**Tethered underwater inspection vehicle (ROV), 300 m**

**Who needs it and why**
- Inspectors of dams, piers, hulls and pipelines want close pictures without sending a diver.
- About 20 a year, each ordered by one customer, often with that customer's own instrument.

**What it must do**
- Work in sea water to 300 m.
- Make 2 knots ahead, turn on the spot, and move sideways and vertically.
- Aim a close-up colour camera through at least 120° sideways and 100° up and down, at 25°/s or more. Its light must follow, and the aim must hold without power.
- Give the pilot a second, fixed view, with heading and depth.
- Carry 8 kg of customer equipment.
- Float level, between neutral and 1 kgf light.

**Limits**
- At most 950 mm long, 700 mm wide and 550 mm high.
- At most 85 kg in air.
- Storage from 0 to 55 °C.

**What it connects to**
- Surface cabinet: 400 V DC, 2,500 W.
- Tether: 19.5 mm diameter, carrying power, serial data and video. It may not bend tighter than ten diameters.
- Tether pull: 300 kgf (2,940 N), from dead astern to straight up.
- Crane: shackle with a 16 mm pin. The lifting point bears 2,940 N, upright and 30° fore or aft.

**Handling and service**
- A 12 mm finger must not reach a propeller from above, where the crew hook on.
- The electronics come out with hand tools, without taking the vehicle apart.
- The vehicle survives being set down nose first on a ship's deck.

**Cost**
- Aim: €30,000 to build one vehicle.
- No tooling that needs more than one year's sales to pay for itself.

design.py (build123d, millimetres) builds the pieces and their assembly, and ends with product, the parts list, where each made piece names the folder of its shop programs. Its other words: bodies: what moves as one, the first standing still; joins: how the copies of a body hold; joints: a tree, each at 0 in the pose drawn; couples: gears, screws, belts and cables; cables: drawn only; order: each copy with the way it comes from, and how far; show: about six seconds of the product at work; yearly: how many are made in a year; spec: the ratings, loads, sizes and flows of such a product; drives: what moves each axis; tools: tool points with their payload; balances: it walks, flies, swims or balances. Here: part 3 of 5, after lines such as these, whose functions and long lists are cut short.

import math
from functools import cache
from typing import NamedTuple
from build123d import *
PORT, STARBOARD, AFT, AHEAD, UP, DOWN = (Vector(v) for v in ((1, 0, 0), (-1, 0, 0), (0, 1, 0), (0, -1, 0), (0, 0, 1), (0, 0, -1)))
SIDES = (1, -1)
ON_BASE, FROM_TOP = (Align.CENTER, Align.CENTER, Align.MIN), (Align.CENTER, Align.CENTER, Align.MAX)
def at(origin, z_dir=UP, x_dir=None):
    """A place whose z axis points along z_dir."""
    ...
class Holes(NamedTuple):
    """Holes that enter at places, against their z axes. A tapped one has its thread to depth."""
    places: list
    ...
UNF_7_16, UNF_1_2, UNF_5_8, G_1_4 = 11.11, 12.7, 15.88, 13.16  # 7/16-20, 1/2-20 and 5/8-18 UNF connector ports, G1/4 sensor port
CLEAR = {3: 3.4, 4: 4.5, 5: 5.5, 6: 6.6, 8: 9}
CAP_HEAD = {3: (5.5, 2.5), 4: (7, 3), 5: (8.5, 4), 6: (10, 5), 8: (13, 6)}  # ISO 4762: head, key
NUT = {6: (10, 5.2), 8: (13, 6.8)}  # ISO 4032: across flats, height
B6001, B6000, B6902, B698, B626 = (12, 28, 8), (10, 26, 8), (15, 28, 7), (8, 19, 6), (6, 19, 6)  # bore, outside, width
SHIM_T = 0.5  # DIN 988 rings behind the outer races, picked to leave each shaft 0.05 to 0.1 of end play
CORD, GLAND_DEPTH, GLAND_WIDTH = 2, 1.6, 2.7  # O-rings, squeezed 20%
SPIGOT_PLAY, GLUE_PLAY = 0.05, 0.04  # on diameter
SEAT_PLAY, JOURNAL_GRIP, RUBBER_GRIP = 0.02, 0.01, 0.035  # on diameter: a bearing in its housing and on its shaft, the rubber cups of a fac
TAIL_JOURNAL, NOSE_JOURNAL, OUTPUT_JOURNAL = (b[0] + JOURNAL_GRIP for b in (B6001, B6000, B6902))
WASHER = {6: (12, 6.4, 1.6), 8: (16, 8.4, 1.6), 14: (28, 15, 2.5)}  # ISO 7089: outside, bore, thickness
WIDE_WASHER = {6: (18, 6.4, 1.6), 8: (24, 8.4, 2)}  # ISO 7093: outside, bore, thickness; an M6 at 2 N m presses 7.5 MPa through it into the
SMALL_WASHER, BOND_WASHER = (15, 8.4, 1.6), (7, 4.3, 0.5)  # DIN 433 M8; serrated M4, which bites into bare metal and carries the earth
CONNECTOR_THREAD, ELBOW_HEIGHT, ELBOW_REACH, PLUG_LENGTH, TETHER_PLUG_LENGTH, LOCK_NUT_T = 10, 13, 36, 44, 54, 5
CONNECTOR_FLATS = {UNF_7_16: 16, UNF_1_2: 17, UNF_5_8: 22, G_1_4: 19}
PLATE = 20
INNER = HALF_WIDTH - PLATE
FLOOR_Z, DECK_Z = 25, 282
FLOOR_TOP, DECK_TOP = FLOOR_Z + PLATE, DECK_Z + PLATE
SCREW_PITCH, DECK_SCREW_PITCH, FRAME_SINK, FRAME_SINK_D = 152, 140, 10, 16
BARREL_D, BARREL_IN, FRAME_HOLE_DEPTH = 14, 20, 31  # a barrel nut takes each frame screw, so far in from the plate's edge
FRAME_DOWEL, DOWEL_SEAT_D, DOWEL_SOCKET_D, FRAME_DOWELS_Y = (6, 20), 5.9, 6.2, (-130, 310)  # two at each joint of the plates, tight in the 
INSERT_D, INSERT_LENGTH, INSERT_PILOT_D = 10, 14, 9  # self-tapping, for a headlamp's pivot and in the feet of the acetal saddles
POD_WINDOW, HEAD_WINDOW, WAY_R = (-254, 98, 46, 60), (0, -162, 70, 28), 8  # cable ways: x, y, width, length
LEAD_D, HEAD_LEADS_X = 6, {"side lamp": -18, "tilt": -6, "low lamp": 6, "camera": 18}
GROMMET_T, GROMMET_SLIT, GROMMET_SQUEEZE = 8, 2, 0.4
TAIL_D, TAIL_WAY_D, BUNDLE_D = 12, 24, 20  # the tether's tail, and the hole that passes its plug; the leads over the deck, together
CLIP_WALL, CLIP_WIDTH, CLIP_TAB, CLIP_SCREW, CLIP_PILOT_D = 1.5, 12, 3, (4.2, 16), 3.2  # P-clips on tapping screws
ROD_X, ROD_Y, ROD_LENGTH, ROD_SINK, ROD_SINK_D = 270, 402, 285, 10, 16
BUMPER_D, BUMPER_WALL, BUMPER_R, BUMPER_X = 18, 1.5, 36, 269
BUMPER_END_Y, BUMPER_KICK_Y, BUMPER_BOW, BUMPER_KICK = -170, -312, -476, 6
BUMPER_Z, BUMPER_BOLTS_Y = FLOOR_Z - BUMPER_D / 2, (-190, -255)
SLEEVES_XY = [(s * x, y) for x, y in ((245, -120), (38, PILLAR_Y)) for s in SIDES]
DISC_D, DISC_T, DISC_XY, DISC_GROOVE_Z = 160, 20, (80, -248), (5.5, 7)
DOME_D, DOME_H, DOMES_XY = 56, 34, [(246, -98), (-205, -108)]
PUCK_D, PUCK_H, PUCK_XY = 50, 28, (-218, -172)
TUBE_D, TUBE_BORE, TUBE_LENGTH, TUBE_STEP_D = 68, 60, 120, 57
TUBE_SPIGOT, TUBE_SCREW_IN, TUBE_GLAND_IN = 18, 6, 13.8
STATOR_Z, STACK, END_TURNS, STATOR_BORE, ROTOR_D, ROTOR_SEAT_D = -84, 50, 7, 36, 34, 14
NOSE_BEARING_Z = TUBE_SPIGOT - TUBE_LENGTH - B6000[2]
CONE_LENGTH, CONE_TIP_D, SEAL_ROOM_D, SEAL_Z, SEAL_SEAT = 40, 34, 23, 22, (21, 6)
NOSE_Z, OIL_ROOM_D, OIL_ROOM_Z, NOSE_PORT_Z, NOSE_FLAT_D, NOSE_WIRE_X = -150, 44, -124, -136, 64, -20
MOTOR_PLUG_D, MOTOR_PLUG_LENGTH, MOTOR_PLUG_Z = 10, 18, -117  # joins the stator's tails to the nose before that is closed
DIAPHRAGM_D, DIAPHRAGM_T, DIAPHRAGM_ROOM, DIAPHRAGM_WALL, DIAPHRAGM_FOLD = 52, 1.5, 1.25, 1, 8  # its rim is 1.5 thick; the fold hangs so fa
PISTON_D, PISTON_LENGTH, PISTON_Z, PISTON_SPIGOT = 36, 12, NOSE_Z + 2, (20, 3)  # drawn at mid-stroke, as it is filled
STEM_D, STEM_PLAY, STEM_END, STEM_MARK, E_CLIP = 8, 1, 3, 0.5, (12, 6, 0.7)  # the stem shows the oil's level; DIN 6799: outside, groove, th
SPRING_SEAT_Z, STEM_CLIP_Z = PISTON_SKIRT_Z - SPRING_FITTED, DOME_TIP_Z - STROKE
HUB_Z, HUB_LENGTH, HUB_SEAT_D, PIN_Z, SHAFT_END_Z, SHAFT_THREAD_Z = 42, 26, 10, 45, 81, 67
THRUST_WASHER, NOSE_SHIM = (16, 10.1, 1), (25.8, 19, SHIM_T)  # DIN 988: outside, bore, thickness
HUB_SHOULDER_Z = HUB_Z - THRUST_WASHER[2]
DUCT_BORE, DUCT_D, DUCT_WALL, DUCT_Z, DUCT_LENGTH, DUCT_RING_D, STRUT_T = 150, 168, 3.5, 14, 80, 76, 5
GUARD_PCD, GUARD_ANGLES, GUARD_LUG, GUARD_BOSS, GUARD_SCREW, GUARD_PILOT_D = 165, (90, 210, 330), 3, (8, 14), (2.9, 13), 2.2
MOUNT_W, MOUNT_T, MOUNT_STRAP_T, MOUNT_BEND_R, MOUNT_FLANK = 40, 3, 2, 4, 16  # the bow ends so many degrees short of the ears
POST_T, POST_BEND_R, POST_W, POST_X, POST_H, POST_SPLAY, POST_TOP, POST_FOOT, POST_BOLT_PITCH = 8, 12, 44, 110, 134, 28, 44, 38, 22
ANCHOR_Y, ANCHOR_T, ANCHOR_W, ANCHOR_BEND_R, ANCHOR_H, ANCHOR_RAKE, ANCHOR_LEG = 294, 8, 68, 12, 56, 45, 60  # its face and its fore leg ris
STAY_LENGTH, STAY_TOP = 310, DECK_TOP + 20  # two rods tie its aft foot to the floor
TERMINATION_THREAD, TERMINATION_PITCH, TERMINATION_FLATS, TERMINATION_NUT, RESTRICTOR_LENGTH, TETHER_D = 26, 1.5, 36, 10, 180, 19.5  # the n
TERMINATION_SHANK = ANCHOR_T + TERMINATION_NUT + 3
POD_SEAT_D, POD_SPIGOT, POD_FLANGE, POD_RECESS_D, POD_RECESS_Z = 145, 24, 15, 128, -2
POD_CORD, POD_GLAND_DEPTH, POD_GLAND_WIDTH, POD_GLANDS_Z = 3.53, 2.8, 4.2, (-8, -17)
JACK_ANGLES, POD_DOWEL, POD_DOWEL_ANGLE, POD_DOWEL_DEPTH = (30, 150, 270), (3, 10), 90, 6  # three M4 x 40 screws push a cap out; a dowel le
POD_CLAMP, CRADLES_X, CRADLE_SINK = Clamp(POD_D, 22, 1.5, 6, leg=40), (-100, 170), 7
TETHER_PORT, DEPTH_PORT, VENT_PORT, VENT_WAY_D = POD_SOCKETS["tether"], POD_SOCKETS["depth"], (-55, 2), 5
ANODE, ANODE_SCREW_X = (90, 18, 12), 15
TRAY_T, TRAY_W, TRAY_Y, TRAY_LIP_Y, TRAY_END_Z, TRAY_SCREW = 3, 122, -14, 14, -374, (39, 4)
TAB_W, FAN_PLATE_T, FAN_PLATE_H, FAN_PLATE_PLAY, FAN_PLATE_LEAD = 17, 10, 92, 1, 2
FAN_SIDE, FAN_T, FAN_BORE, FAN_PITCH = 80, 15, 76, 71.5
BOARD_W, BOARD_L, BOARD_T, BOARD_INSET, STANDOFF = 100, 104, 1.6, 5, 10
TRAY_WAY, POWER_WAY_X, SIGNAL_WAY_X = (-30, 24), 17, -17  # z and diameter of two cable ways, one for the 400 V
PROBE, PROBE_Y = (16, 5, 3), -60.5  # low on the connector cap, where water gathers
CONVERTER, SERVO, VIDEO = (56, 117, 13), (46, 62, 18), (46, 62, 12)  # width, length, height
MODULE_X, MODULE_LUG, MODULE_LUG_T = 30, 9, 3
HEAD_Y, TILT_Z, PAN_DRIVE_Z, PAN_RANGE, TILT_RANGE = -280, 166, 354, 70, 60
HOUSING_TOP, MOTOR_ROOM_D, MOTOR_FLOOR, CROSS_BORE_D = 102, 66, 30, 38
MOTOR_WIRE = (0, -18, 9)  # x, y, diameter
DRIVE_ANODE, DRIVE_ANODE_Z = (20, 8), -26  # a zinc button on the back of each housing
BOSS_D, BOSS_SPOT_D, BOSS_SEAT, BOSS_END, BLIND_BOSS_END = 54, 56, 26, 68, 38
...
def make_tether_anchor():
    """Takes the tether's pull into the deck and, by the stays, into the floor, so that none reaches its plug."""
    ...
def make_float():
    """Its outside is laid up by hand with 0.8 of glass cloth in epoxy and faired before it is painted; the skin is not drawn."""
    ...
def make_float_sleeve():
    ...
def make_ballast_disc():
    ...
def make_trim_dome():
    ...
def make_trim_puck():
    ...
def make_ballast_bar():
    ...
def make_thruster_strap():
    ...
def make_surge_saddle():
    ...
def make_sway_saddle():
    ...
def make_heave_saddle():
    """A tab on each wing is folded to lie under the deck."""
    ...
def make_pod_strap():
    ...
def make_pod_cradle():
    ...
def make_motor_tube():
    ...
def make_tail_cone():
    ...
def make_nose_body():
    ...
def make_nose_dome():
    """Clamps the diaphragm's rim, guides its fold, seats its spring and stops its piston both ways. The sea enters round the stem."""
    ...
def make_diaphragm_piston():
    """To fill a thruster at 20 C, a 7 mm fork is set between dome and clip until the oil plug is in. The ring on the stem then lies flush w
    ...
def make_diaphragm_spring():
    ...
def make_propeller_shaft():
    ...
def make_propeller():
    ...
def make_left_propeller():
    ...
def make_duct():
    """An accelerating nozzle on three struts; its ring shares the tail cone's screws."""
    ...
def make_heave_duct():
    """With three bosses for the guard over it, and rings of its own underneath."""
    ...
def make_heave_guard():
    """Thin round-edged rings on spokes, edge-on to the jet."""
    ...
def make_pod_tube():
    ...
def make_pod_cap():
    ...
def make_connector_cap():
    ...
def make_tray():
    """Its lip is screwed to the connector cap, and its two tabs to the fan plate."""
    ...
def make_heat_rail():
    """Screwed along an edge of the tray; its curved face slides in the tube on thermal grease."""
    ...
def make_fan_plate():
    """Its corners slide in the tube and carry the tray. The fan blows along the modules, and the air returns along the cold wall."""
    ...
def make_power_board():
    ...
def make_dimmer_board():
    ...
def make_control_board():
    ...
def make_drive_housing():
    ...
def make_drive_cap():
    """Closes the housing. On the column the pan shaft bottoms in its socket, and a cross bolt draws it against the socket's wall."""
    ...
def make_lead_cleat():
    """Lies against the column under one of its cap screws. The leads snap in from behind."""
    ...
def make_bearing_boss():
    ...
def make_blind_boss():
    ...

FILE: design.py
def wheel_gap(u):
    """The section, at u from the wheel's middle, of the gap that the worm sweeps as both turn."""
    pitch_r, slope, rise = MODULE * WHEEL_TEETH / 2, math.tan(math.radians(PRESSURE_ANGLE)), WORM_LEAD / math.tau
    deepest, highest = math.sqrt((WORM_D / 2 + 1.25 * MODULE) ** 2 - u ** 2) - WORM_D / 2, -1.35 * MODULE

    def contact(side, depth):
        """Where the point of a flank that lies depth inside the pitch line touches the wheel."""
        s = WORM_D / 2 + depth
        r = math.hypot(s, u)
        along = side * (WORM_LEAD / 4 + BACKLASH / 2 - (r - WORM_D / 2) * slope) + rise * math.atan2(u, s)
        across = depth / (side * slope * s / r + rise * u / r ** 2)
        return Vector(pitch_r - depth, across).rotate(Axis.Z, math.degrees((along - across) / pitch_r))

    flanks = [(contact(side, deepest).normalized() * (pitch_r - deepest), contact(side, (deepest + highest) / 2), contact(side, highest)) for side in SIDES]
    with BuildSketch(Plane.XY.offset(u)) as gap:
        with BuildLine():
            for flank in flanks:
                ThreePointArc(*flank)
            for k in (0, 2):
                Line(flanks[0][k], flanks[1][k])
        make_face()
    return gap.sketch.face()


def make_worm_wheel():
    """Throated, so that its teeth wrap the worm and bear along a line: 260 MPa at the rated torque, 450 when the ring slips."""
    back = -WHEEL_FACE / 2
    sections = [wheel_gap(k * (WHEEL_FACE + 0.4) / 4) for k in range(-2, 3)]
    with BuildPart() as gap:
        loft(sections)
    with BuildPart() as wheel:
        turn((WHEEL_SEAT_D, back, -0.3), (WHEEL_D, back), (WHEEL_D, -back), (WHEEL_HUB_D, -back), (WHEEL_HUB_D, WHEEL_HUB_END, -0.5), (WHEEL_SEAT_D, WHEEL_HUB_END, -0.3))
        Torus(WORM_Y, WORM_D / 2 - MODULE, mode=Mode.SUBTRACT)
        with PolarLocations(0, WHEEL_TEETH, 180 / WHEEL_TEETH):
            add(gap.part, mode=Mode.SUBTRACT)
    return wheel.part


def shaft_exit(side, end):
    """The corners of an output shaft, from the shoulder behind a bearing out through the seals to its end."""
    land, tip = SHAFT_SEAL[0], SHAFT_END_D - SHAFT_END_PLAY
    corners = [(WHEEL_JOURNAL, BEARING_X, -0.3), (OUTPUT_JOURNAL, BEARING_X), (OUTPUT_JOURNAL, JOURNAL_END), (land, JOURNAL_END + SHAFT_RAMP), (land, BOSS_END),
               (tip, BOSS_END + SHAFT_RAMP), (tip, end, -1), (0, end)]
    return [(d, side * x, *edge) for d, x, *edge in corners]


def output_shaft(first, last, holes):
    """first and last: the corners of its two ends, each from the middle outward."""
    seat, shoulder = WHEEL_JOURNAL, -WHEEL_FACE / 2
    with BuildPart() as shaft:
        turn(*first[::-1], (seat, COLLAR_X), (COLLAR_D, COLLAR_X), (COLLAR_D, shoulder), (seat, shoulder), *last)
        ring(seat + 2, SLIP_GROOVE_D, 0, SLIP_WIDTH + 0.2, Mode.SUBTRACT)
        ring(seat + 2, CIRCLIP[1], WHEEL_HUB_END, WHEEL_HUB_END + CIRCLIP_GROOVE, Mode.SUBTRACT)
        drill(holes)
    return shaft.part


def make_pan_shaft():
    end = -BLIND_BEARING_X - B6902[2]
    return output_shaft([(WHEEL_JOURNAL, -BLIND_BEARING_X, -0.3), (OUTPUT_JOURNAL, -BLIND_BEARING_X), (OUTPUT_JOURNAL, end, -1), (0, end)], shaft_exit(1, PAN_SHAFT_END), PAN_PIN_HOLE)


def make_tilt_shaft():
    return output_shaft(shaft_exit(-1, TILT_SHAFT_END), shaft_exit(1, TILT_SHAFT_END), TILT_BOLT_HOLES)


# ---- Cameras and lamps
def window_mouth(thread_d, window, play=0, sink=0):
    """The corners of a can's front, from the window's seat out to the relief behind the bezel's thread. The window lies sink behind the rim."""
    d, t = window
    seal_d, seal_z, relief_d = d + 2 * GLAND_DEPTH, -sink - GLAND_WIDTH, thread_d - 1.6
    return [(d + play, -sink - t - GASKET_T), (d + play, seal_z), (seal_d, seal_z), (seal_d, 0), (thread_d, 0, -0.7), (thread_d, -BEZEL_THREAD),
            (relief_d, -BEZEL_THREAD), (relief_d, -BEZEL_THREAD - BEZEL_RELIEF)]


def can(length):
    with BuildPart() as tube:
        turn((CAN_THROAT_D, -CAMERA_PORT[1] - GASKET_T), *window_mouth(CAN_D, CAMERA_PORT), (CAN_D, -BEZEL_THREAD - BEZEL_RELIEF), (CAN_D, -length, -0.5),
             *stepped_mouth(CAN_BORE, -length, 1, CAN_SCREW_IN), (CAN_BORE, -CAN_THROAT), (CAN_THROAT_D, -CAN_THROAT))
        drill(can_holes(length))
    return tube.part


def make_camera_can():
    return can(CAMERA_LENGTH)


def make_nav_can():
    return can(NAV_LENGTH)


def make_can_cap():
    with BuildPart() as cap:
        turn((UNF_7_16, -CAN_SPIGOT), *stepped_spigot(CAN_BORE, 0, -1, CAN_SPIGOT, CAN_SCREW_IN), (CAN_D, 0, -0.5), (CAN_D, CAN_FLANGE, 3), (UNF_7_16, CAN_FLANGE))
        gland(CAN_BORE, -CAN_GLAND_IN)
        drill(*CAN_CAP_HOLES)
    return cap.part


def bezel(size, thread_d):
    outer, opening = size
    with BuildPart() as rim:
        turn((opening, 0), (opening, BEZEL_LIP, -1.5), (outer, BEZEL_LIP, 1.5), (outer, -BEZEL_SKIRT, -0.4), (thread_d, -BEZEL_SKIRT), (thread_d, -BEZEL_RELIEF),
             (thread_d + 0.4, -BEZEL_RELIEF), (thread_d + 0.4, 0))
    return rim.part


def make_camera_bezel():
    return bezel(CAMERA_BEZEL, CAN_D)


def make_lamp_bezel():
    return bezel(LAMP_BEZEL, LAMP_THREAD_D)


def pane(d, t):
    with BuildPart() as disc:
        turn((0, 0), (d, 0, -0.4), (d, -t, -0.4), (0, -t))
    return disc.part


def make_camera_port():
    return pane(CAMERA_PORT[0] - PORT_PLAY, CAMERA_PORT[1])


def make_zoom_bracket():
    """From the inner face of the can's cap, toward the port."""
    with BuildPart() as bracket:
        extrude(bent_angle(BRACKET_T, BRACKET_T, BRACKET_Y, BRACKET_LIP_Y, BRACKET_LENGTH), BRACKET_W / 2, both=True)
        drill(Holes(level([(s * MODULE_SCREW_X, 0) for s in SIDES], BRACKET_T), CLEAR[3], BRACKET_T), Holes(level([(0, 0)], BRACKET_T), BRACKET_WAY_D, BRACKET_T),
              Holes([at((0, BRACKET_Y, z), AHEAD) for z in ZOOM_SCREWS_Z], CLEAR[3], BRACKET_T))
    return bracket.part


def make_lamp_body():
    with BuildPart() as body:
        turn((BULB_ROOM_D, GLASS_SEAT_Z), *window_mouth(LAMP_THREAD_D, LAMP_GLASS, GLASS_PLAY, CUSHION_ROOM), (LAMP_D, -BEZEL_THREAD - BEZEL_RELIEF, -0.4),
             (LAMP_D, LAMP_JOINT_Z, -0.4), (BULB_ROOM_D, LAMP_JOINT_Z, -1))
        for k in range(FINS):
            ring(LAMP_D + 2, FIN_ROOT_D, FIN_Z - k * FIN_PITCH - FIN_GAP, FIN_Z - k * FIN_PITCH, Mode.SUBTRACT)
        drill(LAMP_BODY_HOLES)
    return body.part


def wire_pocket():
    return SlotOverall(*WIRE_POCKET[:2], rotation=90, mode=Mode.PRIVATE).face()


def make_lamp_base():
    """Carries connector, thermal switch, holder and bulb, which are wired on the bench and go in as one."""
    spigot, back, pocket = BULB_ROOM_D - SPIGOT_PLAY, LAMP_JOINT_Z - BASE_FLANGE, wire_pocket()
    with BuildPart() as base:
        turn((UNF_7_16, -BULB_ROOM), (spigot, -BULB_ROOM, -1), (spigot, LAMP_JOINT_Z), (LAMP_D, LAMP_JOINT_Z, -0.4), (LAMP_D, back, -1), (BULB_ROOM_D, back),
             (LAMP_TAIL_D, -LAMP_LENGTH), (UNF_7_16, -LAMP_LENGTH))
        gland(BULB_ROOM_D, BASE_GLAND_Z)
        extrude(Pos(0, 0, -BULB_ROOM) * pocket, WIRE_POCKET[2], DOWN, mode=Mode.SUBTRACT)
        drill(HOLDER_HOLES, BASE_HOLES)
    return base.part


# ---- Bought parts
def shank(d, length, top=0):
    turn((0, top), (d, top), (d, -length, -min(0.12 * d, 0.6)), (0, -length))


@cache
def cap_screw(d, length):
    head, key = CAP_HEAD[d]
    with BuildPart() as screw:
        shank(d, length)
        turn((0, 0), (head, 0), (head, d, -0.1 * d), (0, d))
        hexagon(key, 0.45 * d, d, Mode.SUBTRACT)
    return screw.part


@cache
def button_screw(d, length):
    head, height = {3: 5.7, 4: 7.6, 5: 9.5, 6: 10.5}[d], 0.55 * d
    with BuildPart() as screw:
        shank(d, length)
        turn((0, 0), (head, 0), (head, 0.4 * height, 0.3 * height), (0.5 * head, height), (0, height))
        hexagon(0.63 * d, 0.3 * height, height, Mode.SUBTRACT)
    return screw.part


@cache
def sunk_screw(d, length):
    with BuildPart() as screw:
        shank(d, length)
        turn((0, 0), (2.24 * d, 0), (d, -0.62 * d), (0, -0.62 * d))
        hexagon(0.63 * d, -0.44 * d, 0, Mode.SUBTRACT)
    return screw.part


@cache
def set_screw(d, length):
    with BuildPart() as screw:
        shank(d, length)
        hexagon(d / 2, -0.52 * d, 0, Mode.SUBTRACT)
    return screw.part


def threaded_rod(d, length):
    with BuildPart() as rod:
        shank(d, length)
    return rod.part


@cache
def nut(d, locking=False):
    flats, height = NUT[d]
    with BuildPart() as part:
        hexagon(flats, 0, height)
        if locking:
            turn((0, height), (0.94 * flats, height), (0.8 * flats, height + 0.3 * d), (0, height + 0.3 * d))
        Cylinder(d / 2, 4 * height, mode=Mode.SUBTRACT)
    return part.part


@cache
def sleeve(outer, inner, length):
    with BuildPart() as part:
        ring(outer, inner, 0, length)
    return part.part


def bush(hole, length):
    """A flanged rubber bush for wires; its flange stands on z = 0."""
    bore = max(0.7 * hole, hole - 4)
    with BuildPart() as part:
        turn((bore, -length), (hole, -length, -0.3), (hole, 0), (hole + 3, 0), (hole + 3, 1.5, 0.5), (bore, 1.5))
    return part.part


@cache
def dowel(d, length):
    with BuildPart() as pin:
        turn((0, 0), (d, 0, -0.1 * d), (d, length, -0.1 * d), (0, length))
    return pin.part


def make_tolerance_ring():
    """A slit ring of corrugated strip, drawn as the sleeve that its waves fill."""
    with BuildPart() as band:
        ring(WHEEL_SEAT_D + SLIP_GRIP, SLIP_GROOVE_D - SLIP_GRIP, 0.1, SLIP_WIDTH + 0.1)
        Box(WHEEL_SEAT_D, 1, 2 * SLIP_WIDTH, align=(Align.MIN, Align.CENTER, Align.MIN), mode=Mode.SUBTRACT)
    return band.part


def make_circlip():
    """Its lugs are left out."""
    with BuildPart() as clip:
        ring(*CIRCLIP[:2], 0, CIRCLIP[2])
        Box(CIRCLIP[0], 2.5, 4 * CIRCLIP[2], align=(Align.MIN, Align.CENTER, Align.CENTER), mode=Mode.SUBTRACT)
    return clip.part


def make_barrel_nut():
    """Its thread lies on z; a screwdriver turns it by the slot in its +x end."""
    with BuildPart() as barrel:
        Cylinder(BARREL_D / 2, BARREL_D, rotation=(0, 90, 0))
        Cylinder(8 / 2, BARREL_D, mode=Mode.SUBTRACT)
        with Locations((BARREL_D / 2, 0)):
            Box(3, 1.6, BARREL_D, mode=Mode.SUBTRACT)
    return barrel.part


@cache
def make_insert():
    with BuildPart() as insert:
        turn((6, 0), (INSERT_D, 0), (INSERT_D, -INSERT_LENGTH, -0.6), (6, -INSERT_LENGTH))
    return insert.part


def tapping_screw(d, length):
    head, height = {2.9: (5.5, 2.4), 4.2: (8, 3.5)}[d]
    with BuildPart() as screw:
        turn((0, height), (0.65 * head, height), (head, 0.57 * height), (head, 0), (d, 0), (d, 0.8 * d - length), (0.2 * d, -length), (0, -length))
    return screw.part


def make_e_clip():
    """Its three claws are drawn as a plain bore."""
    outer, groove, t = E_CLIP
    with BuildPart() as clip:
        ring(outer, groove, 0, t)
        Box(outer, 0.88 * groove, 4 * t, align=(Align.MIN, Align.CENTER, Align.CENTER), mode=Mode.SUBTRACT)
    return clip.part


def p_clip(d):
    """Holds a lead of diameter d along y."""
    with BuildPart() as clip:
        with BuildSketch(Plane.XZ):
            Rectangle(clip_ear(d) + 5, CLIP_TAB, align=Align.MIN)
            with Locations((0, d / 2 + CLIP_WALL)):
                Circle(d / 2 + CLIP_WALL)
                Circle(d / 2, mode=Mode.SUBTRACT)
        extrude(amount=CLIP_WIDTH / 2, both=True)
        drill(Holes([Pos(clip_ear(d), 0, CLIP_TAB)], CLEAR[4], CLIP_TAB))
    return clip.part


def thin_nut(d, flats, height):
    with BuildPart() as part:
        hexagon(flats, 0, height)
        Cylinder(d / 2, 4 * height, mode=Mode.SUBTRACT)
    return part.part


def make_tether_termination():
    """The tether's strength member is potted in its shank; its cores go on as the tail."""
    with BuildPart() as termination:
        shank(TERMINATION_THREAD, TERMINATION_SHANK)
        hexagon(TERMINATION_FLATS, 0, TERMINATION_NUT)
        turn((TETHER_D, TERMINATION_NUT), (TERMINATION_FLATS - 1, TERMINATION_NUT), (TERMINATION_FLATS - 1, 4 * TERMINATION_NUT), (TETHER_D + 4, RESTRICTOR_LENGTH, 1), (TETHER_D, RESTRICTOR_LENGTH))
    return termination.part


@cache
def o_ring(bore, cord=CORD):
    with BuildPart() as seal:
        Torus((bore + cord) / 2, cord / 2)
    return seal.part


def race_d(bearing):
    """Where a ball bearing's two rings part. The balls that lock them together are left out."""
    return bearing[0] + 0.32 * (bearing[1] - bearing[0])


@cache
def inner_ring(bearing):
    with BuildPart() as part:
        turn((bearing[0], 0, -0.3), (race_d(bearing), 0), (race_d(bearing), bearing[2]), (bearing[0], bearing[2], -0.3))
    return part.part


@cache
def outer_ring(bearing):
    with BuildPart() as part:
        turn((race_d(bearing) + 0.1, 0), (bearing[1], 0, -0.3), (bearing[1], bearing[2], -0.3), (race_d(bearing) + 0.1, bearing[2]))
    return part.part


def make_stator():
    with BuildPart() as stator:
        turn((STATOR_BORE, STATOR_Z), (TUBE_BORE - 0.06, STATOR_Z, -0.4), (TUBE_BORE - 0.06, STATOR_Z + STACK), (STATOR_BORE, STATOR_Z + STACK))
        for z, way in ((STATOR_Z, -1), (STATOR_Z + STACK, 1)):
            turn((STATOR_BORE + 2, z), (TUBE_STEP_D - 3, z), (TUBE_STEP_D - 3, z + way * END_TURNS, 2), (STATOR_BORE + 2, z + way * END_TURNS, 2))
    return stator.part


def make_rotor():
    with BuildPart() as rotor:
        turn((ROTOR_SEAT_D + GLUE_PLAY, STATOR_Z), (ROTOR_D, STATOR_Z), (ROTOR_D, STATOR_Z + STACK), (ROTOR_SEAT_D + GLUE_PLAY, STATOR_Z + STACK, -0.4))
    return rotor.part


def make_seal_head():
    bore = TAIL_JOURNAL - RUBBER_GRIP
    with BuildPart() as head:
        turn((bore, 0), (16.5, 0), (16.5, 2), (20, 2), (20, SEAL_Z - 5), (18, SEAL_Z - 5), (18, SEAL_Z), (bore, SEAL_Z))
    return head.part


def make_seal_seat():
    cup = SEAL_SEAT[0] + RUBBER_GRIP
    with BuildPart() as seat:
        turn((13, SEAL_Z), (cup, SEAL_Z), (cup, SEAL_Z + SEAL_SEAT[1], -0.5), (13, SEAL_Z + SEAL_SEAT[1]))
    return seat.part


def make_diaphragm():
    """A top hat whose wall rolls between the piston and the dome."""
    wall, fold = DIAPHRAGM_WALL, NOSE_Z - DIAPHRAGM_FOLD
    round_r = (OIL_ROOM_D - PISTON_D) / 4 - 0.1
    with BuildPart() as skin:
        turn((0, PISTON_Z + wall), (PISTON_D + 2 * wall, PISTON_Z + wall, 1.5 + wall), (PISTON_D + 2 * wall, fold + wall, round_r - wall), (OIL_ROOM_D - 2 * wall, fold + wall, round_r - wall),
             (OIL_ROOM_D - 2 * wall, NOSE_Z, 2), (DIAPHRAGM_D, NOSE_Z), (DIAPHRAGM_D, NOSE_Z - DIAPHRAGM_T), (OIL_ROOM_D, NOSE_Z - DIAPHRAGM_T, 1), (OIL_ROOM_D, fold, round_r),
             (PISTON_D, fold, round_r), (PISTON_D, PISTON_Z, 1.5), (0, PISTON_Z))
    return skin.part


def shaft_seal(bore, outer, width):
    with BuildPart() as seal:
        turn((outer, 0, -0.4), (outer, width), (outer - 3, width), (outer - 3, 2), (bore + 3, 2), (bore + 2, width - 1), (bore, width - 1), (bore, width - 2.5), (bore + 1.5, 0))
    return seal.part


def make_gearmotor():
    with BuildPart() as case:
        turn((GEARMOTOR_SHAFT[0] + 0.1, -2), (GEARMOTOR_PILOT_D, -2), (GEARMOTOR_PILOT_D, 0), (GEARMOTOR_D, 0), (GEARMOTOR_D, 20), (GEARMOTOR_D - 1, 20),
             (GEARMOTOR_D - 1, GEARMOTOR_LENGTH, -1), (0, GEARMOTOR_LENGTH), (0, 8), (GEARMOTOR_SHAFT[0] + 0.1, 8))
        with Locations((0, -GEARMOTOR_D / 2, GEARMOTOR_LENGTH - 6)):
            Box(7, 7, 8)  # its keyed socket, with the plug in it
        drill(Holes(level([(s * GEARMOTOR_SCREW_X, 0) for s in SIDES], 0, DOWN), 3, 6))
    return case.part


def make_angle_sensor():
    """Stands on the motor plate, with its keyed socket on top."""
    with BuildPart() as sensor:
        with BuildSketch():
            with Locations((-SENSOR_EAR / 2, 0)):
                SlotCenterToCenter(SENSOR_EAR, SENSOR_D + 2)
        extrude(amount=SENSOR_EAR_T)
        shank(SENSOR_D, MOTOR_FLOOR + MOTOR_PLATE_T - SENSOR_TIP_Z)
        Box(7, 5, SENSOR_PLUG_H, align=ON_BASE)
        drill(Holes([Pos(-SENSOR_EAR, 0, SENSOR_EAR_T)], CLEAR[3], SENSOR_EAR_T))
    return sensor.part


def make_drive_anode():
    with BuildPart() as anode:
        turn((0, 0), (DRIVE_ANODE[0] - 0.4, 0), (DRIVE_ANODE[0] - 0.4, DRIVE_ANODE[1], 2), (0, DRIVE_ANODE[1]))
        drill(Holes([Pos(0, 0, DRIVE_ANODE[1])], CLEAR[5], DRIVE_ANODE[1], sink=11.3))
    return anode.part


def make_gearmotor_shaft():
    d, length = GEARMOTOR_SHAFT
    with BuildPart() as shaft:
        shank(d, length, 7.9)
        with Locations((0, d - 0.5, -length)):
            Box(d, d, 10, align=ON_BASE, mode=Mode.SUBTRACT)  # the flat for the set screw
    return shaft.part


def bulkhead(thread_d):
    shank(thread_d, CONNECTOR_THREAD)
    hexagon(CONNECTOR_FLATS[thread_d], 0, 5)


def elbow_connector(thread_d):
    """Its long stud is screwed in until it points the right way; the sealing nut then locks it."""
    neck = LOCK_NUT_T + 2
    with BuildPart() as connector:
        shank(thread_d, CONNECTOR_THREAD, neck)
        turn((0, neck), (15, neck), (15, ELBOW_HEIGHT + 7.5, 3), (0, ELBOW_HEIGHT + 7.5))
        with Locations(at((0, 0, ELBOW_HEIGHT), PORT)):
            Cylinder(6, ELBOW_REACH, align=ON_BASE)
            with Locations((0, 0, 12)):
                Cylinder(7.5, 14, align=ON_BASE)  # locking sleeve
    return connector.part


def straight_connector(thread_d, length=PLUG_LENGTH):
    flats = CONNECTOR_FLATS[thread_d]
    with BuildPart() as connector:
        bulkhead(thread_d)
        turn((0, 5), (flats - 2, 5), (flats - 2, 12), (flats + 1, 12), (flats + 1, length - 14, -1), (flats - 3, length - 14), (flats - 6, length), (0, length))
    return connector.part


def make_depth_sensor():
    with BuildPart() as sensor:
        bulkhead(G_1_4)
        turn((3, 5), (18, 5), (18, 16, -1), (3, 16))
    return sensor.part


def make_vent_plug():
    with BuildPart() as plug:
        shank(UNF_7_16, CONNECTOR_THREAD)
        turn((0, 0), (16, 0), (16, 4, -0.5), (0, 4))
        hexagon(5, -1, 4, Mode.SUBTRACT)
    return plug.part


def make_fan():
    with BuildPart() as fan:
        with BuildSketch():
            RectangleRounded(FAN_SIDE, FAN_SIDE, 4)
            Circle(FAN_BORE / 2, mode=Mode.SUBTRACT)
            Circle(17)
            with Locations(*FAN_SCREWS_XY):
                Circle(CLEAR[4] / 2, mode=Mode.SUBTRACT)
        extrude(amount=-FAN_T)
        with PolarLocations(0, 2, angular_range=180):
            Box(FAN_BORE + 1, 4, 2, align=FROM_TOP)  # the struts; its blades are left out
    return fan.part


def make_leak_probe():
    with BuildPart() as probe:
        Box(*PROBE, align=FROM_TOP)
    return probe.part


def make_anode():
    with BuildPart() as anode:
        with BuildSketch():
            SlotOverall(*ANODE[:2])
            with Locations(*((s * ANODE_SCREW_X, 0) for s in SIDES)):
                Circle(CLEAR[5] / 2, mode=Mode.SUBTRACT)
        extrude(amount=ANODE[2])
    return anode.part


def module(size):
    """A potted module with a lug at each end."""
    width, length, height = size
    with BuildPart() as part:
        Box(width, length, MODULE_LUG_T, align=ON_BASE)
        Box(width, length - 2 * MODULE_LUG, height, align=ON_BASE)
        drill(Holes(level([(0, e * (length - MODULE_LUG) / 2) for e in SIDES], MODULE_LUG_T), CLEAR[3], MODULE_LUG_T))
    return part.part


def make_zoom_camera():
    base, front = BRACKET_Y + BRACKET_T, ZOOM_Z + ZOOM_LENGTH
    with BuildPart() as block:
        with Locations((0, base + ZOOM_SIDE / 2, ZOOM_Z)):
            Box(ZOOM_SIDE, ZOOM_SIDE, ZOOM_LENGTH, align=ON_BASE)
        turn((0, front), (22, front), (22, front + 20), (18, front + 20), (16, front + 18), (0, front + 18))
        with Locations(*((s * 10, 13, front) for s in SIDES)):
            Cylinder(3, 18, align=ON_BASE)  # scaling lasers
        drill(Holes([at((0, base, z), AHEAD) for z in ZOOM_SCREWS_Z], 3, 6))
    return block.part


def make_board_camera():
    with BuildPart() as camera:
        turn((0, 6), (42, 6), (42, 8), (20, 8), (20, 14), (16, 14), (16, 24), (12, 24), (10, 23), (0, 23))
        with Locations(*((s * MODULE_SCREW_X, 0) for s in SIDES)):
            Cylinder(3, 6, align=ON_BASE)
            Cylinder(CLEAR[3] / 2, 8, align=ON_BASE, mode=Mode.SUBTRACT)
    return camera.part


def make_bulb_holder():
    with BuildPart() as holder:
        with BuildSketch():
            SlotOverall(2 * HOLDER_SCREW_X + 8, 10)
        extrude(amount=3)
        Cylinder(8.5, HOLDER_H, align=ON_BASE)
        drill(Holes(level([(s * HOLDER_SCREW_X, 0) for s in SIDES], 3), CLEAR[3], 3), Holes(level([(0, 2 * s) for s in SIDES], HOLDER_H), 1, 7))
    return holder.part


def make_bulb():
    with BuildPart() as bulb:
        turn((0, 0), (12, 0), (12, 10), (28, 20, 12), (35, 32), (35, 34), (32, 34), (25, 21), (9, 12), (7, 12), (7, 26, 3), (0, 26))
        with Locations(*((0, 2 * s) for s in SIDES)):
            Cylinder(0.5, 6, align=FROM_TOP)
    return bulb.part


def make_compass():
    with BuildPart() as compass:
        turn((0, -COMPASS_LENGTH), (COMPASS_D, -COMPASS_LENGTH, 18), (COMPASS_D, 0, -1), (15, 0), (15, 34), (10, PLUG_LENGTH), (0, PLUG_LENGTH))
        drill(Holes(level([(s * COMPASS_SCREW_X, 0) for s in SIDES], 0), 5, 12))
    return compass.part


# ---- Where each copy stands
def each(units, places=(Location(),), z=0):
    """Every place in every unit, lifted by z along its own axis."""
    return [unit * place * Pos(0, 0, z) for unit in units for place in places]


def lifted(places, z):
    return each(places, z=z)


OUTPUTS, WORMS = each(DRIVES, [OUTPUT]), each(DRIVES, [WORM_AXIS])
PLATES, CAPS = each(DRIVES, z=MOTOR_FLOOR), each(DRIVES, z=HOUSING_TOP)
ZOOM = CAMERAS[0] * Pos(0, 0, CAN_SPIGOT - CAMERA_LENGTH)

BOARD_CAMERA = NAV * Pos(0, 0, CAN_SPIGOT - NAV_LENGTH)
MODULE_SCREWS = level([(s * MODULE_SCREW_X, 0) for s in SIDES], 0)
TAIL_BEARINGS = each(THRUSTERS, [Pos(0, 0, -k * B6001[2]) for k in (1, 2)])
OUTPUT_BEARINGS = [BOSSES[0] * Pos(0, 0, BEARING_X), BLIND_BOSS * Pos(0, 0, BLIND_BEARING_X), *lifted(BOSSES[1:], BEARING_X)]
POD_FACE = POD * Pos(0, 0, POD_FLANGE)
EARTH_POINTS = [*each(THRUSTERS, [NOSE_EARTH]), POD * EARTH_SCREW, *each([POD], CAP_EARTH_HOLES.places)]
POD_SCREWS = each(each([POD], POD_ENDS), POD_CAP_HOLES.places)
ROD_SEATS = level(RODS_XY, FLOOR_TOP) + level(RODS_XY, DECK_Z, DOWN) + level(RODS_XY, DECK_TOP - ROD_SINK) + level(RODS_XY, FLOOR_Z, DOWN)
LIFT_BOLT_PLACES = each(POSTS, POST_FOOT_HOLES.places)
STAY_SEATS = flat(STAYS, FLOOR_TOP) + flat(STAYS, DECK_Z, DOWN)
ANCHOR_SEATS = flat(ANCHOR_BOLTS, DECK_Z, DOWN) + flat(STAYS, FLOOR_Z, DOWN)
FOOT_SEATS = {"Surge foot screw": lifted(SURGE_FEET, PLATE), "Sway foot screw": lifted(SWAY_FEET, PLATE), "Heave foot screw": lifted(HEAVE_FEET, PLATE),
              "Cradle screw": lifted(CRADLE_FEET, PLATE - CRADLE_SINK), "Drive foot screw": lifted(DRIVE_FEET, PLATE)}
BAR_SEATS = flat(each(BARS, BAR_HOLES.places), FLOOR_TOP)
FRAME_SEATS = lifted(FLOOR_SCREWS + DECK_SCREWS, PLATE - FRAME_SINK)
CLEAT_SCREW = TILT_DRIVE * HOUSING_CAP_HOLES.places[-1]
SENSORS = each(PLATES, [Pos(*SENSOR_XY, MOTOR_PLATE_T)])

PLACES = {
    "Floor": [Location()], "Deck": [Location()], "Bumper": [Location()], "Float": [Location()],
    "Port frame": [at((INNER, 0, 0), PORT, AFT)], "Starboard frame": [at((-INNER, 0, 0), STARBOARD, AHEAD)],
    "Floor screw": lifted(FLOOR_SCREWS, PLATE - FRAME_SINK + SMALL_WASHER[2]), "Deck screw": lifted(DECK_SCREWS, PLATE - FRAME_SINK + SMALL_WASHER[2]),
    "Frame washer": FRAME_SEATS, "Barrel nut": FLOOR_NUTS + DECK_NUTS, "Frame dowel": lifted(FLOOR_DOWELS + DECK_DOWELS, -FRAME_DOWEL[1] / 2),
    "Lead clip": LEAD_CLIPS, "Tail clip": TAIL_CLIPS, "Bundle clip": BUNDLE_CLIPS, "Clip screw": lifted(CLIP_SCREWS, CLIP_TAB),
    "Bumper core": [at((s * BUMPER_X, BUMPER_END_Y, BUMPER_Z), AHEAD, UP) for s in SIDES],
    "Bumper washer": level(BUMPER_BOLTS_XY, FLOOR_TOP), "Bumper bolt": level(BUMPER_BOLTS_XY, FLOOR_TOP + WASHER[6][2]), "Lead grommet": level([HEAD_WINDOW[:2]], DECK_TOP - GROMMET_T),
    "Tie rod": level(RODS_XY, DECK_TOP - 2),
    "Rod washer": ROD_SEATS, "Rod nut": lifted(ROD_SEATS, WASHER[6][2]),
    "Lift bolt": LIFT_BOLT_PLACES, "Lift washer": flat(LIFT_BOLT_PLACES, DECK_Z, DOWN), "Lift nut": flat(LIFT_BOLT_PLACES, DECK_Z - 2, DOWN),
    "Lift post": POSTS, "Post nut": flat(each(POSTS, POST_TOP_HOLES.places), DECK_TOP + POST_H - POST_T, DOWN), "Lift bridge": [LIFT], "Bridge bolt": each([LIFT], LIFT_HOLES.places),
    "Tether anchor": [ANCHOR_AT], "Tether termination": [TERMINATION], "Termination nut": lifted([TERMINATION], -ANCHOR_T - TERMINATION_NUT),
    "Anchor bolt": ANCHOR_BOLTS, "Anchor washer": ANCHOR_SEATS + STAY_SEATS, "Anchor nut": lifted(ANCHOR_SEATS, WIDE_WASHER[8][2]) + STAYS,
    "Stay": flat(STAYS, STAY_TOP), "Stay nut": lifted(STAY_SEATS, WIDE_WASHER[8][2]),
    "Float sleeve": level(SLEEVES_XY, DECK_TOP), "Float washer": level(SLEEVES_XY, DECK_Z, DOWN), "Float screw": level(SLEEVES_XY, DECK_Z - 3, DOWN),
    "Ballast disc": level([DISC_XY], FLOOR_TOP), "Trim dome": level(DOMES_XY, FLOOR_TOP), "Trim puck": level([PUCK_XY], FLOOR_TOP),
    "Weight washer": level(WEIGHTS_XY, FLOOR_Z, DOWN), "Weight screw": level(WEIGHTS_XY, FLOOR_Z - WIDE_WASHER[8][2], DOWN),
    "Ballast bar": BARS, "Bar washer": BAR_SEATS, "Bar screw": lifted(BAR_SEATS, WIDE_WASHER[8][2]),

    "Motor tube": THRUSTERS, "Stator": THRUSTERS, "Rotor": THRUSTERS, "Propeller shaft": THRUSTERS, "Tail cone": THRUSTERS, "Nose body": THRUSTERS, "Nose dome": THRUSTERS,
    "Seal seat": THRUSTERS, "Seal head": THRUSTERS, "Diaphragm": THRUSTERS,
    "Diaphragm piston": THRUSTERS, "Stem clip": lifted(THRUSTERS, STEM_CLIP_Z - E_CLIP[2]), "Diaphragm spring": lifted(THRUSTERS, SPRING_SEAT_Z), "Motor plug": each(THRUSTERS, [Pos(NOSE_WIRE_X, 0, MOTOR_PLUG_Z)]),
    "Tail bearing outer": TAIL_BEARINGS, "Tail bearing inner": TAIL_BEARINGS,
    "Nose bearing outer": lifted(THRUSTERS, NOSE_BEARING_Z), "Nose bearing inner": lifted(THRUSTERS, NOSE_BEARING_Z),
    "Nose shim": lifted(THRUSTERS, NOSE_BEARING_Z - SHIM_T), "Thrust washer": lifted(THRUSTERS, HUB_SHOULDER_Z),
    "Tube O-ring": each(THRUSTERS, [Pos(0, 0, -TUBE_GLAND_IN), Pos(0, 0, TUBE_GLAND_IN - TUBE_LENGTH)]),
    "Nose washer": each(THRUSTERS, NOSE_SCREWS), "Nose screw": each(THRUSTERS, NOSE_SCREWS, BOND_WASHER[2]), "Duct screw": each(THRUSTERS, TAIL_SCREWS, (DUCT_RING_D - TUBE_D) / 2),
    "Dome screw": each(THRUSTERS, DOME_SCREWS), "Oil plug": each(THRUSTERS, [NOSE_FILLER]),
    "Surge duct": THRUSTERS[::3], "Duct": THRUSTERS[1:2], "Heave duct": THRUSTERS[2:3], "Propeller": THRUSTERS[:3], "Left propeller": THRUSTERS[3:],
    "Heave guard": THRUSTERS[2:3], "Guard screw": each(THRUSTERS[2:3], GUARD_SEATS, GUARD_LUG),
    "Drive pin": each(THRUSTERS, PROPELLER_PIN_HOLE.places, -15), "Propeller washer": lifted(THRUSTERS, HUB_Z + HUB_LENGTH), "Propeller nut": lifted(THRUSTERS, HUB_Z + HUB_LENGTH + WASHER[8][2]),
    "Surge saddle": THRUSTER_SADDLES[::3], "Sway saddle": THRUSTER_SADDLES[1:2], "Heave saddle": THRUSTER_SADDLES[2:3], "Thruster strap": THRUSTER_CLAMPS,
    "Thruster strap screw": each(THRUSTER_CLAMPS, STRAP_EAR_HOLES.places), "Thruster strap nut": each(THRUSTER_SADDLES, SADDLE_EAR_HOLES.places),
    **{screw: lifted(seats, WIDE_WASHER[6][2]) for screw, seats in FOOT_SEATS.items()}, "Foot washer": [seat for seats in FOOT_SEATS.values() for seat in seats],
    "Foot nut": each(SURGE_FEET + SWAY_FEET + HEAVE_FEET, [at((0, 0, -MOUNT_T), DOWN)]), "Foot insert": CRADLE_FEET + DRIVE_FEET,

    "Pod tube": [POD], "Connector cap": [POD], "Pod cap": [POD * POD_ENDS[1]], "Tray": [POD],
    "Pod O-ring": each(each([POD], POD_ENDS), [Pos(0, 0, z) for z in POD_GLANDS_Z]), "Pod washer": POD_SCREWS, "Pod screw": lifted(POD_SCREWS, BOND_WASHER[2]),
    "Pod dowel": each([POD], POD_DOWEL_SEAT.places, -POD_DOWEL_DEPTH), "Heat rail": each([POD], RAILS), "Rail screw": each([POD], RAIL_SCREWS, -0.04),
    "Tray screw": each([POD], TRAY_CAP_HOLES.places, TRAY_T), "Standoff": each([POD], BOARD_POSTS, -STANDOFF), "Board screw": each([POD], BOARD_POSTS, BOARD_T),
    "Tray bush": each([POD], TRAY_WAYS), "Fan plate": lifted([POD], TRAY_END_Z), "Tab screw": each([POD], TAB_SCREWS),
    "Fan": lifted([POD], TRAY_END_Z - FAN_PLATE_T), "Fan screw": each([POD], level(FAN_SCREWS_XY, TRAY_END_Z - FAN_PLATE_T - FAN_T, DOWN)),
    "Power board": [POD * BOARDS[0]], "Dimmer board": [POD * BOARDS[1]], "Control board": [POD * BOARDS[2]],
    "Converter": each([POD], CONVERTERS), "Thruster drive": each([POD], SERVOS), "Video switch": each([POD], VIDEOS),
    "Module screw": each([POD], CONVERTER_SCREWS + SERVO_SCREWS + VIDEO_SCREWS, MODULE_LUG_T),
    "Earth tag": EARTH_POINTS, "Earth screw": lifted(EARTH_POINTS, 1),
    **{kind: each([POD_FACE], level(spots, 0)) for kind, spots in SOCKETS_XY.items()}, "Tether connector": [POD_FACE * Pos(*TETHER_PORT)],
    "Depth sensor": [POD_FACE * Pos(*DEPTH_PORT)], "Vent plug": [POD_FACE * Pos(*VENT_PORT)], "Leak probe": [POD * Pos(0, PROBE_Y, POD_RECESS_Z)],
    "Anode": [POD_FACE], "Anode screw": each([POD], ANODE_HOLES.places, ANODE[2]),
    "Pod cradle": CRADLES, "Pod strap": CRADLES, "Pod strap screw": each(CRADLES, POD_CLAMP.heads),

    "Drive housing": DRIVES, "Drive cap": CAPS, "Cap O-ring": lifted(CAPS, -CAP_GLAND_IN), "Cap screw": each(DRIVES, HOUSING_CAP_HOLES.places)[:-1],
    "Lead cleat": [Pos(0, HEAD_Y, TILT_Z)], "Cleat screw": lifted([CLEAT_SCREW], CLEAT_WALL),
    "Drive anode": each(DRIVES, [DRIVE_ANODE_AT]), "Drive anode screw": each(DRIVES, [DRIVE_ANODE_AT], DRIVE_ANODE[1] - 0.04),
    "Pan stop": each(BOSSES[:1], BOSS_STOP_HOLES.places, -STOP_DEPTH) + each(CAPS[1:], CAP_STOP_HOLES.places, -STOP_DEPTH), "Tilt stop": each(BOSSES[1:], BOSS_STOP_HOLES.places, -STOP_DEPTH),
    "Bearing boss": BOSSES, "Blind boss": [BLIND_BOSS], "Boss O-ring": lifted([BOSSES[0], BLIND_BOSS, *BOSSES[1:]], BOSS_GLAND_X),
    "Boss screw": each([BOSSES[0], BLIND_BOSS, *BOSSES[1:]], BOSS_SCREWS),
    "Output bearing outer": OUTPUT_BEARINGS, "Output bearing inner": OUTPUT_BEARINGS, "Output shim": lifted(OUTPUT_BEARINGS, B6902[2]),
    "Shaft seal": lifted(BOSSES, SHAFT_SEAL_X), "Seal washer": lifted(BOSSES, SEAL_WASHER_X), "Outer seal": lifted(BOSSES, BOSS_END - OUTER_SEAL[2]),
    "Pan shaft": OUTPUTS[:1], "Tilt shaft": OUTPUTS[1:], "Worm wheel": OUTPUTS, "Tolerance ring": OUTPUTS,
    "Circlip": lifted(OUTPUTS, WHEEL_HUB_END), "Magnet ring": lifted(OUTPUTS, COLLAR_X - MAGNET_T), "Angle sensor": SENSORS, "Sensor screw": each(SENSORS, [Pos(-SENSOR_EAR, 0, SENSOR_EAR_T)]),
    "Worm": WORMS, "Foot shim": lifted(WORMS, FOOT_BEARING_Z - SHIM_T), "Neck shim": lifted(WORMS, MOTOR_FLOOR - SHIM_T), "Worm set screw": each(WORMS, WORM_SET_HOLE.places, -0.5),
    "Worm foot bearing outer": lifted(WORMS, FOOT_BEARING_Z), "Worm foot bearing inner": lifted(WORMS, FOOT_BEARING_Z),
    "Worm neck bearing outer": lifted(WORMS, NECK_BEARING_Z), "Worm neck bearing inner": lifted(WORMS, NECK_BEARING_Z),
    "Motor plate": PLATES, "Plate screw": each(PLATES, MOTOR_PLATE_HOLES.places), "Gearmotor screw": each(PLATES, GEARMOTOR_HOLES.places, -0.04),
    "Motor wire bush": each(PLATES, level([MOTOR_WIRE[:2]], MOTOR_PLATE_T)),
    "Gearmotor": lifted(WORMS, MOTOR_FLOOR + MOTOR_PLATE_T), "Gearmotor shaft": lifted(WORMS, MOTOR_FLOOR + MOTOR_PLATE_T),
    "Pan bolt": each(CAPS[1:], CAP_BOLT_HOLES[1].places),
    "Drive saddle": [PAN_CLAMP_AT], "Drive strap": [PAN_CLAMP_AT], "Drive strap screw": each([PAN_CLAMP_AT], PAN_CLAMP.heads),
    "Camera arm": [HEAD], "Lamp arm": [HEAD], "Arm bolt": [HEAD * arm_holes(s)[1].places[0] for s in SIDES],

    "Camera can": CAMERAS[:1], "Nav can": CAMERAS[1:], "Camera bezel": CAMERAS, "Camera port": CAMERAS,
    "Port gasket": lifted(CAMERAS, -CAMERA_PORT[1] - GASKET_T), "Port O-ring": lifted(CAMERAS, -GLAND_WIDTH / 2),
    "Can cap": CAN_ENDS, "Can O-ring": lifted(CAN_ENDS, -CAN_GLAND_IN),
    "Can screw": each(CAMERAS[:1], can_holes(CAMERA_LENGTH).places) + each(CAMERAS[1:], can_holes(NAV_LENGTH).places),
    "Zoom bracket": [ZOOM], "Zoom camera": [ZOOM], "Bracket screw": each([ZOOM], MODULE_SCREWS, BRACKET_T), "Zoom screw": [ZOOM * at((0, BRACKET_Y, z), AHEAD) for z in ZOOM_SCREWS_Z],
    "Camera wire bush": lifted([ZOOM], BRACKET_T), "Board camera": [BOARD_CAMERA], "Board camera screw": each([BOARD_CAMERA], MODULE_SCREWS, 8),
    "Nav saddle": CAMERA_CLAMPS[1:], "Nav foot screw": lifted(NAV_SCREWS, PLATE), "Camera strap": CAMERA_CLAMPS, "Camera strap screw": each(CAMERA_CLAMPS, CAMERA_CLAMP.heads),
    "Lamp body": LAMPS, "Lamp bezel": LAMPS, "Lamp glass": lifted(LAMPS, -CUSHION_ROOM), "Glass cushion": lifted(LAMPS, -CUSHION_ROOM),
    "Glass gasket": lifted(LAMPS, GLASS_SEAT_Z), "Glass O-ring": lifted(LAMPS, -CUSHION_ROOM - GLAND_WIDTH / 2),
    "Bulb holder": lifted(LAMPS, -BULB_ROOM), "Holder screw": each(LAMPS, HOLDER_HOLES.places, 3), "Bulb": lifted(LAMPS, HOLDER_H - BULB_ROOM),
    "Lamp base": LAMPS, "Base O-ring": lifted(LAMPS, BASE_GLAND_Z), "Base screw": each(LAMPS, BASE_HOLES.places), "Thermal cut-out": each(LAMPS, [Pos(0, CUT_OUT_Y, -BULB_ROOM - WIRE_POCKET[2])]),
    "Pivot insert": each(LAMP_CLAMPS[:2], LAMP_SADDLE_HOLES[1].places, -HEADLAMP_GRIP),
    "Lamp saddle": LAMP_CLAMPS[:2], "Pivot washer": each(LAMP_CLAMPS[:2], LAMP_SADDLE_HOLES[1].places), "Lamp pivot screw": each(LAMP_CLAMPS[:2], LAMP_SADDLE_HOLES[1].places, WASHER[6][2]),
    "Lamp strap": LAMP_CLAMPS, "Lamp strap screw": each(LAMP_CLAMPS, LAMP_CLAMP.heads),
    "Compass": level([COMPASS_XY], DECK_Z), "Compass screw": level(COMPASS_SCREWS_XY, DECK_TOP),
    "Thruster elbow": ELBOWS[:4], "Elbow connector": ELBOWS[4:6], "Camera elbow": ELBOWS[6:8], "Lamp elbow": ELBOWS[8:], "Headlamp connector": HEADLAMP_PLUGS,
    "Thruster elbow nut": ELBOWS[:4], "Elbow nut": ELBOWS[4:],
}


def copies(name, shape):
    return [place * shape for place in PLACES[name]]


if __name__ == "__main__":
    duct = make_duct()
    assembly = Compound(children=[
        *copies("Floor", make_floor()),  # Floor
        *copies("Deck", make_deck()),  # Deck
        *copies("Port frame", make_port_frame()),  # Port frame
        *copies("Starboard frame", make_starboard_frame()),  # Starboard frame
        *copies("Floor screw", cap_screw(8, 40)),  # Floor screw
        *copies("Deck screw", cap_screw(8, 40)),  # Deck screw
        *copies("Frame washer", sleeve(*SMALL_WASHER)),  # Frame washer
        *copies("Barrel nut", make_barrel_nut()),  # Barrel nut
        *copies("Frame dowel", dowel(*FRAME_DOWEL)),  # Frame dowel
        *copies("Lead clip", p_clip(LEAD_D)),  # Lead clip
        *copies("Tail clip", p_clip(TAIL_D)),  # Tail clip
        *copies("Bundle clip", p_clip(BUNDLE_D)),  # Bundle clip
        *copies("Clip screw", tapping_screw(*CLIP_SCREW)),  # Clip screw
        *copies("Lead grommet", make_lead_grommet()),  # Lead grommet
        *copies("Bumper", make_bumper()),  # Bumper
        *copies("Bumper core", make_bumper_core()),  # Bumper core
        *copies("Bumper washer", sleeve(*WASHER[6])),  # Bumper washer
        *copies("Bumper bolt", button_screw(6, 35)),  # Bumper bolt
        *copies("Tie rod", threaded_rod(6, ROD_LENGTH)),  # Tie rod
        *copies("Rod washer", sleeve(*WASHER[6])),  # Rod washer
        *copies("Rod nut", nut(6)),  # Rod nut
        *copies("Lift bridge", make_lift_bridge()),  # Lift bridge
        *copies("Bridge bolt", cap_screw(8, 40)),  # Bridge bolt
        *copies("Lift post", make_lift_post()),  # Lift post
        *copies("Post nut", nut(8)),  # Post nut
        *copies("Lift bolt", cap_screw(8, 45)),  # Lift bolt
        *copies("Lift washer", sleeve(20, 8.4, 2)),  # Lift washer
        *copies("Lift nut", nut(8, True)),  # Lift nut
        *copies("Tether anchor", make_tether_anchor()),  # Tether anchor
        *copies("Anchor bolt", cap_screw(8, 45)),  # Anchor bolt
        *copies("Stay", threaded_rod(8, STAY_LENGTH)),  # Stay
        *copies("Stay nut", nut(8)),  # Stay nut
        *copies("Anchor washer", sleeve(*WIDE_WASHER[8])),  # Anchor washer
        *copies("Anchor nut", nut(8, True)),  # Anchor nut
        *copies("Tether termination", make_tether_termination()),  # Tether termination
        *copies("Termination nut", thin_nut(TERMINATION_THREAD, TERMINATION_FLATS, TERMINATION_NUT)),  # Termination nut
        *copies("Float", make_float()),  # Float
        *copies("Float sleeve", make_float_sleeve()),  # Float sleeve
        *copies("Float washer", sleeve(40, 8.4, 3)),  # Float washer
        *copies("Float screw", cap_screw(8, 45)),  # Float screw
        *copies("Ballast disc", make_ballast_disc()),  # Ballast disc
        *copies("Trim dome", make_trim_dome()),  # Trim dome
        *copies("Trim puck", make_trim_puck()),  # Trim puck
        *copies("Weight washer", sleeve(*WIDE_WASHER[8])),  # Weight washer
        *copies("Weight screw", cap_screw(8, 30)),  # Weight screw
        *copies("Ballast bar", make_ballast_bar()),  # Ballast bar
        *copies("Bar washer", sleeve(*WIDE_WASHER[8])),  # Bar washer
        *copies("Bar screw", cap_screw(8, 40)),  # Bar screw
        *copies("Motor tube", make_motor_tube()),  # Motor tube

        *copies("Stator", make_stator()),  # Stator
        *copies("Rotor", make_rotor()),  # Rotor
        *copies("Propeller shaft", make_propeller_shaft()),  # Propeller shaft
        *copies("Tail cone", make_tail_cone()),  # Tail cone
        *copies("Nose body", make_nose_body()),  # Nose body
        *copies("Nose dome", make_nose_dome()),  # Nose dome
        *copies("Seal seat", make_seal_seat()),  # Seal seat
        *copies("Seal head", make_seal_head()),  # Seal head
        *copies("Diaphragm", make_diaphragm()),  # Diaphragm
        *copies("Diaphragm piston", make_diaphragm_piston()),  # Diaphragm piston
        *copies("Diaphragm spring", make_diaphragm_spring()),  # Diaphragm spring
        *copies("Stem clip", make_e_clip()),  # Stem clip
        *copies("Motor plug", dowel(MOTOR_PLUG_D - GLUE_PLAY, MOTOR_PLUG_LENGTH)),  # Motor plug
        *copies("Tail bearing outer", outer_ring(B6001)),  # Tail bearing outer
        *copies("Tail bearing inner", inner_ring(B6001)),  # Tail bearing inner
        *copies("Nose bearing outer", outer_ring(B6000)),  # Nose bearing outer
        *copies("Nose bearing inner", inner_ring(B6000)),  # Nose bearing inner
        *copies("Nose shim", sleeve(*NOSE_SHIM)),  # Nose shim
        *copies("Thrust washer", sleeve(*THRUST_WASHER)),  # Thrust washer
        *copies("Tube O-ring", o_ring(56.4)),  # Tube O-ring
        *copies("Nose screw", button_screw(4, 12)),  # Nose screw
        *copies("Nose washer", sleeve(*BOND_WASHER)),  # Nose washer
        *copies("Duct screw", button_screw(4, 16)),  # Duct screw
        *copies("Dome screw", cap_screw(3, 12)),  # Dome screw
        *copies("Oil plug", button_screw(6, 8)),  # Oil plug
        *copies("Surge duct", duct),  # Surge duct
        *copies("Duct", duct),  # Duct
        *copies("Heave duct", make_heave_duct()),  # Heave duct
        *copies("Heave guard", make_heave_guard()),  # Heave guard
        *copies("Guard screw", tapping_screw(*GUARD_SCREW)),  # Guard screw
        *copies("Propeller", make_propeller()),  # Propeller
        *copies("Left propeller", make_left_propeller()),  # Left propeller
        *copies("Drive pin", dowel(3, 20)),  # Drive pin
        *copies("Propeller washer", sleeve(*WASHER[8])),  # Propeller washer
        *copies("Propeller nut", nut(8, True)),  # Propeller nut
        *copies("Surge saddle", make_surge_saddle()),  # Surge saddle
        *copies("Sway saddle", make_sway_saddle()),  # Sway saddle
        *copies("Heave saddle", make_heave_saddle()),  # Heave saddle
        *copies("Thruster strap", make_thruster_strap()),  # Thruster strap
        *copies("Thruster strap screw", cap_screw(6, 16)),  # Thruster strap screw
        *copies("Thruster strap nut", nut(6, True)),  # Thruster strap nut
        *copies("Surge foot screw", cap_screw(6, 35)),  # Surge foot screw
        *copies("Sway foot screw", cap_screw(6, 35)),  # Sway foot screw
        *copies("Heave foot screw", cap_screw(6, 35)),  # Heave foot screw
        *copies("Foot washer", sleeve(*WIDE_WASHER[6])),  # Foot washer
        *copies("Foot nut", nut(6, True)),  # Foot nut
        *copies("Foot insert", make_insert()),  # Foot insert
        *copies("Pod tube", make_pod_tube()),  # Pod tube
        *copies("Connector cap", make_connector_cap()),  # Connector cap
        *copies("Pod cap", make_pod_cap()),  # Pod cap
        *copies("Pod O-ring", o_ring(138.7, POD_CORD)),  # Pod O-ring
        *copies("Pod screw", cap_screw(4, 25)),  # Pod screw
        *copies("Pod washer", sleeve(*BOND_WASHER)),  # Pod washer
        *copies("Pod dowel", dowel(*POD_DOWEL)),  # Pod dowel
        *copies("Tray", make_tray()),  # Tray
        *copies("Tray screw", cap_screw(5, 12)),  # Tray screw
        *copies("Heat rail", make_heat_rail()),  # Heat rail
        *copies("Rail screw", sunk_screw(3, 10)),  # Rail screw
        *copies("Tray bush", bush(TRAY_WAY[1], TRAY_T)),  # Tray bush
        *copies("Fan plate", make_fan_plate()),  # Fan plate
        *copies("Tab screw", cap_screw(3, 12)),  # Tab screw
        *copies("Fan", make_fan()),  # Fan
        *copies("Fan screw", button_screw(4, 25)),  # Fan screw
        *copies("Standoff", sleeve(4.2, 3, STANDOFF)),  # Standoff
        *copies("Power board", make_power_board()),  # Power board
        *copies("Dimmer board", make_dimmer_board()),  # Dimmer board
        *copies("Control board", make_control_board()),  # Control board
        *copies("Board screw", cap_screw(3, 8)),  # Board screw
        *copies("Converter", module(CONVERTER)),  # Converter
        *copies("Thruster drive", module(SERVO)),  # Thruster drive
        *copies("Video switch", module(VIDEO)),  # Video switch
        *copies("Module screw", cap_screw(3, 6)),  # Module screw
        *copies("Earth tag", sleeve(8, 4.3, 1)),  # Earth tag
        *copies("Earth screw", cap_screw(4, 8)),  # Earth screw
        *copies("Thruster socket", straight_connector(UNF_1_2)),  # Thruster socket
        *copies("Pod connector", straight_connector(UNF_7_16)),  # Pod connector
        *copies("Camera socket", straight_connector(UNF_7_16)),  # Camera socket
        *copies("Lamp socket", straight_connector(UNF_7_16)),  # Lamp socket
        *copies("Sensor socket", straight_connector(UNF_7_16)),  # Sensor socket
        *copies("Tether connector", straight_connector(UNF_5_8, TETHER_PLUG_LENGTH)),  # Tether connector
        *copies("Depth sensor", make_depth_sensor()),  # Depth sensor
        *copies("Vent plug", make_vent_plug()),  # Vent plug
        *copies("Leak probe", make_leak_probe()),  # Leak probe
        *copies("Anode", make_anode()),  # Anode
        *copies("Anode screw", cap_screw(5, 20)),  # Anode screw
        *copies("Pod cradle", make_pod_cradle()),  # Pod cradle
        *copies("Pod strap", make_pod_strap()),  # Pod strap
        *copies("Pod strap screw", cap_screw(6, 16)),  # Pod strap screw
        *copies("Cradle screw", cap_screw(6, 30)),  # Cradle screw
        *copies("Drive housing", make_drive_housing()),  # Drive housing
        *copies("Drive cap", make_drive_cap()),  # Drive cap
        *copies("Cap O-ring", o_ring(62.4)),  # Cap O-ring
        *copies("Cap screw", button_screw(4, 12)),  # Cap screw
        *copies("Lead cleat", make_lead_cleat()),  # Lead cleat
        *copies("Cleat screw", button_screw(4, 16)),  # Cleat screw
        *copies("Drive anode", make_drive_anode()),  # Drive anode
        *copies("Drive anode screw", sunk_screw(5, 16)),  # Drive anode screw
        *copies("Pan stop", dowel(STOP_D, PAN_STOP_LENGTH)),  # Pan stop
        *copies("Tilt stop", dowel(STOP_D, TILT_STOP_LENGTH)),  # Tilt stop
        *copies("Bearing boss", make_bearing_boss()),  # Bearing boss
        *copies("Blind boss", make_blind_boss()),  # Blind boss
        *copies("Boss O-ring", o_ring(34.4)),  # Boss O-ring
        *copies("Boss screw", cap_screw(3, 16)),  # Boss screw
        *copies("Output bearing outer", outer_ring(B6902)),  # Output bearing outer
        *copies("Output bearing inner", inner_ring(B6902)),  # Output bearing inner
        *copies("Output shim", sleeve(*OUTPUT_SHIM)),  # Output shim
        *copies("Shaft seal", shaft_seal(*SHAFT_SEAL)),  # Shaft seal
        *copies("Seal washer", sleeve(*SEAL_WASHER)),  # Seal washer
        *copies("Outer seal", shaft_seal(*OUTER_SEAL)),  # Outer seal
        *copies("Pan shaft", make_pan_shaft()),  # Pan shaft
        *copies("Tilt shaft", make_tilt_shaft()),  # Tilt shaft
        *copies("Worm wheel", make_worm_wheel()),  # Worm wheel
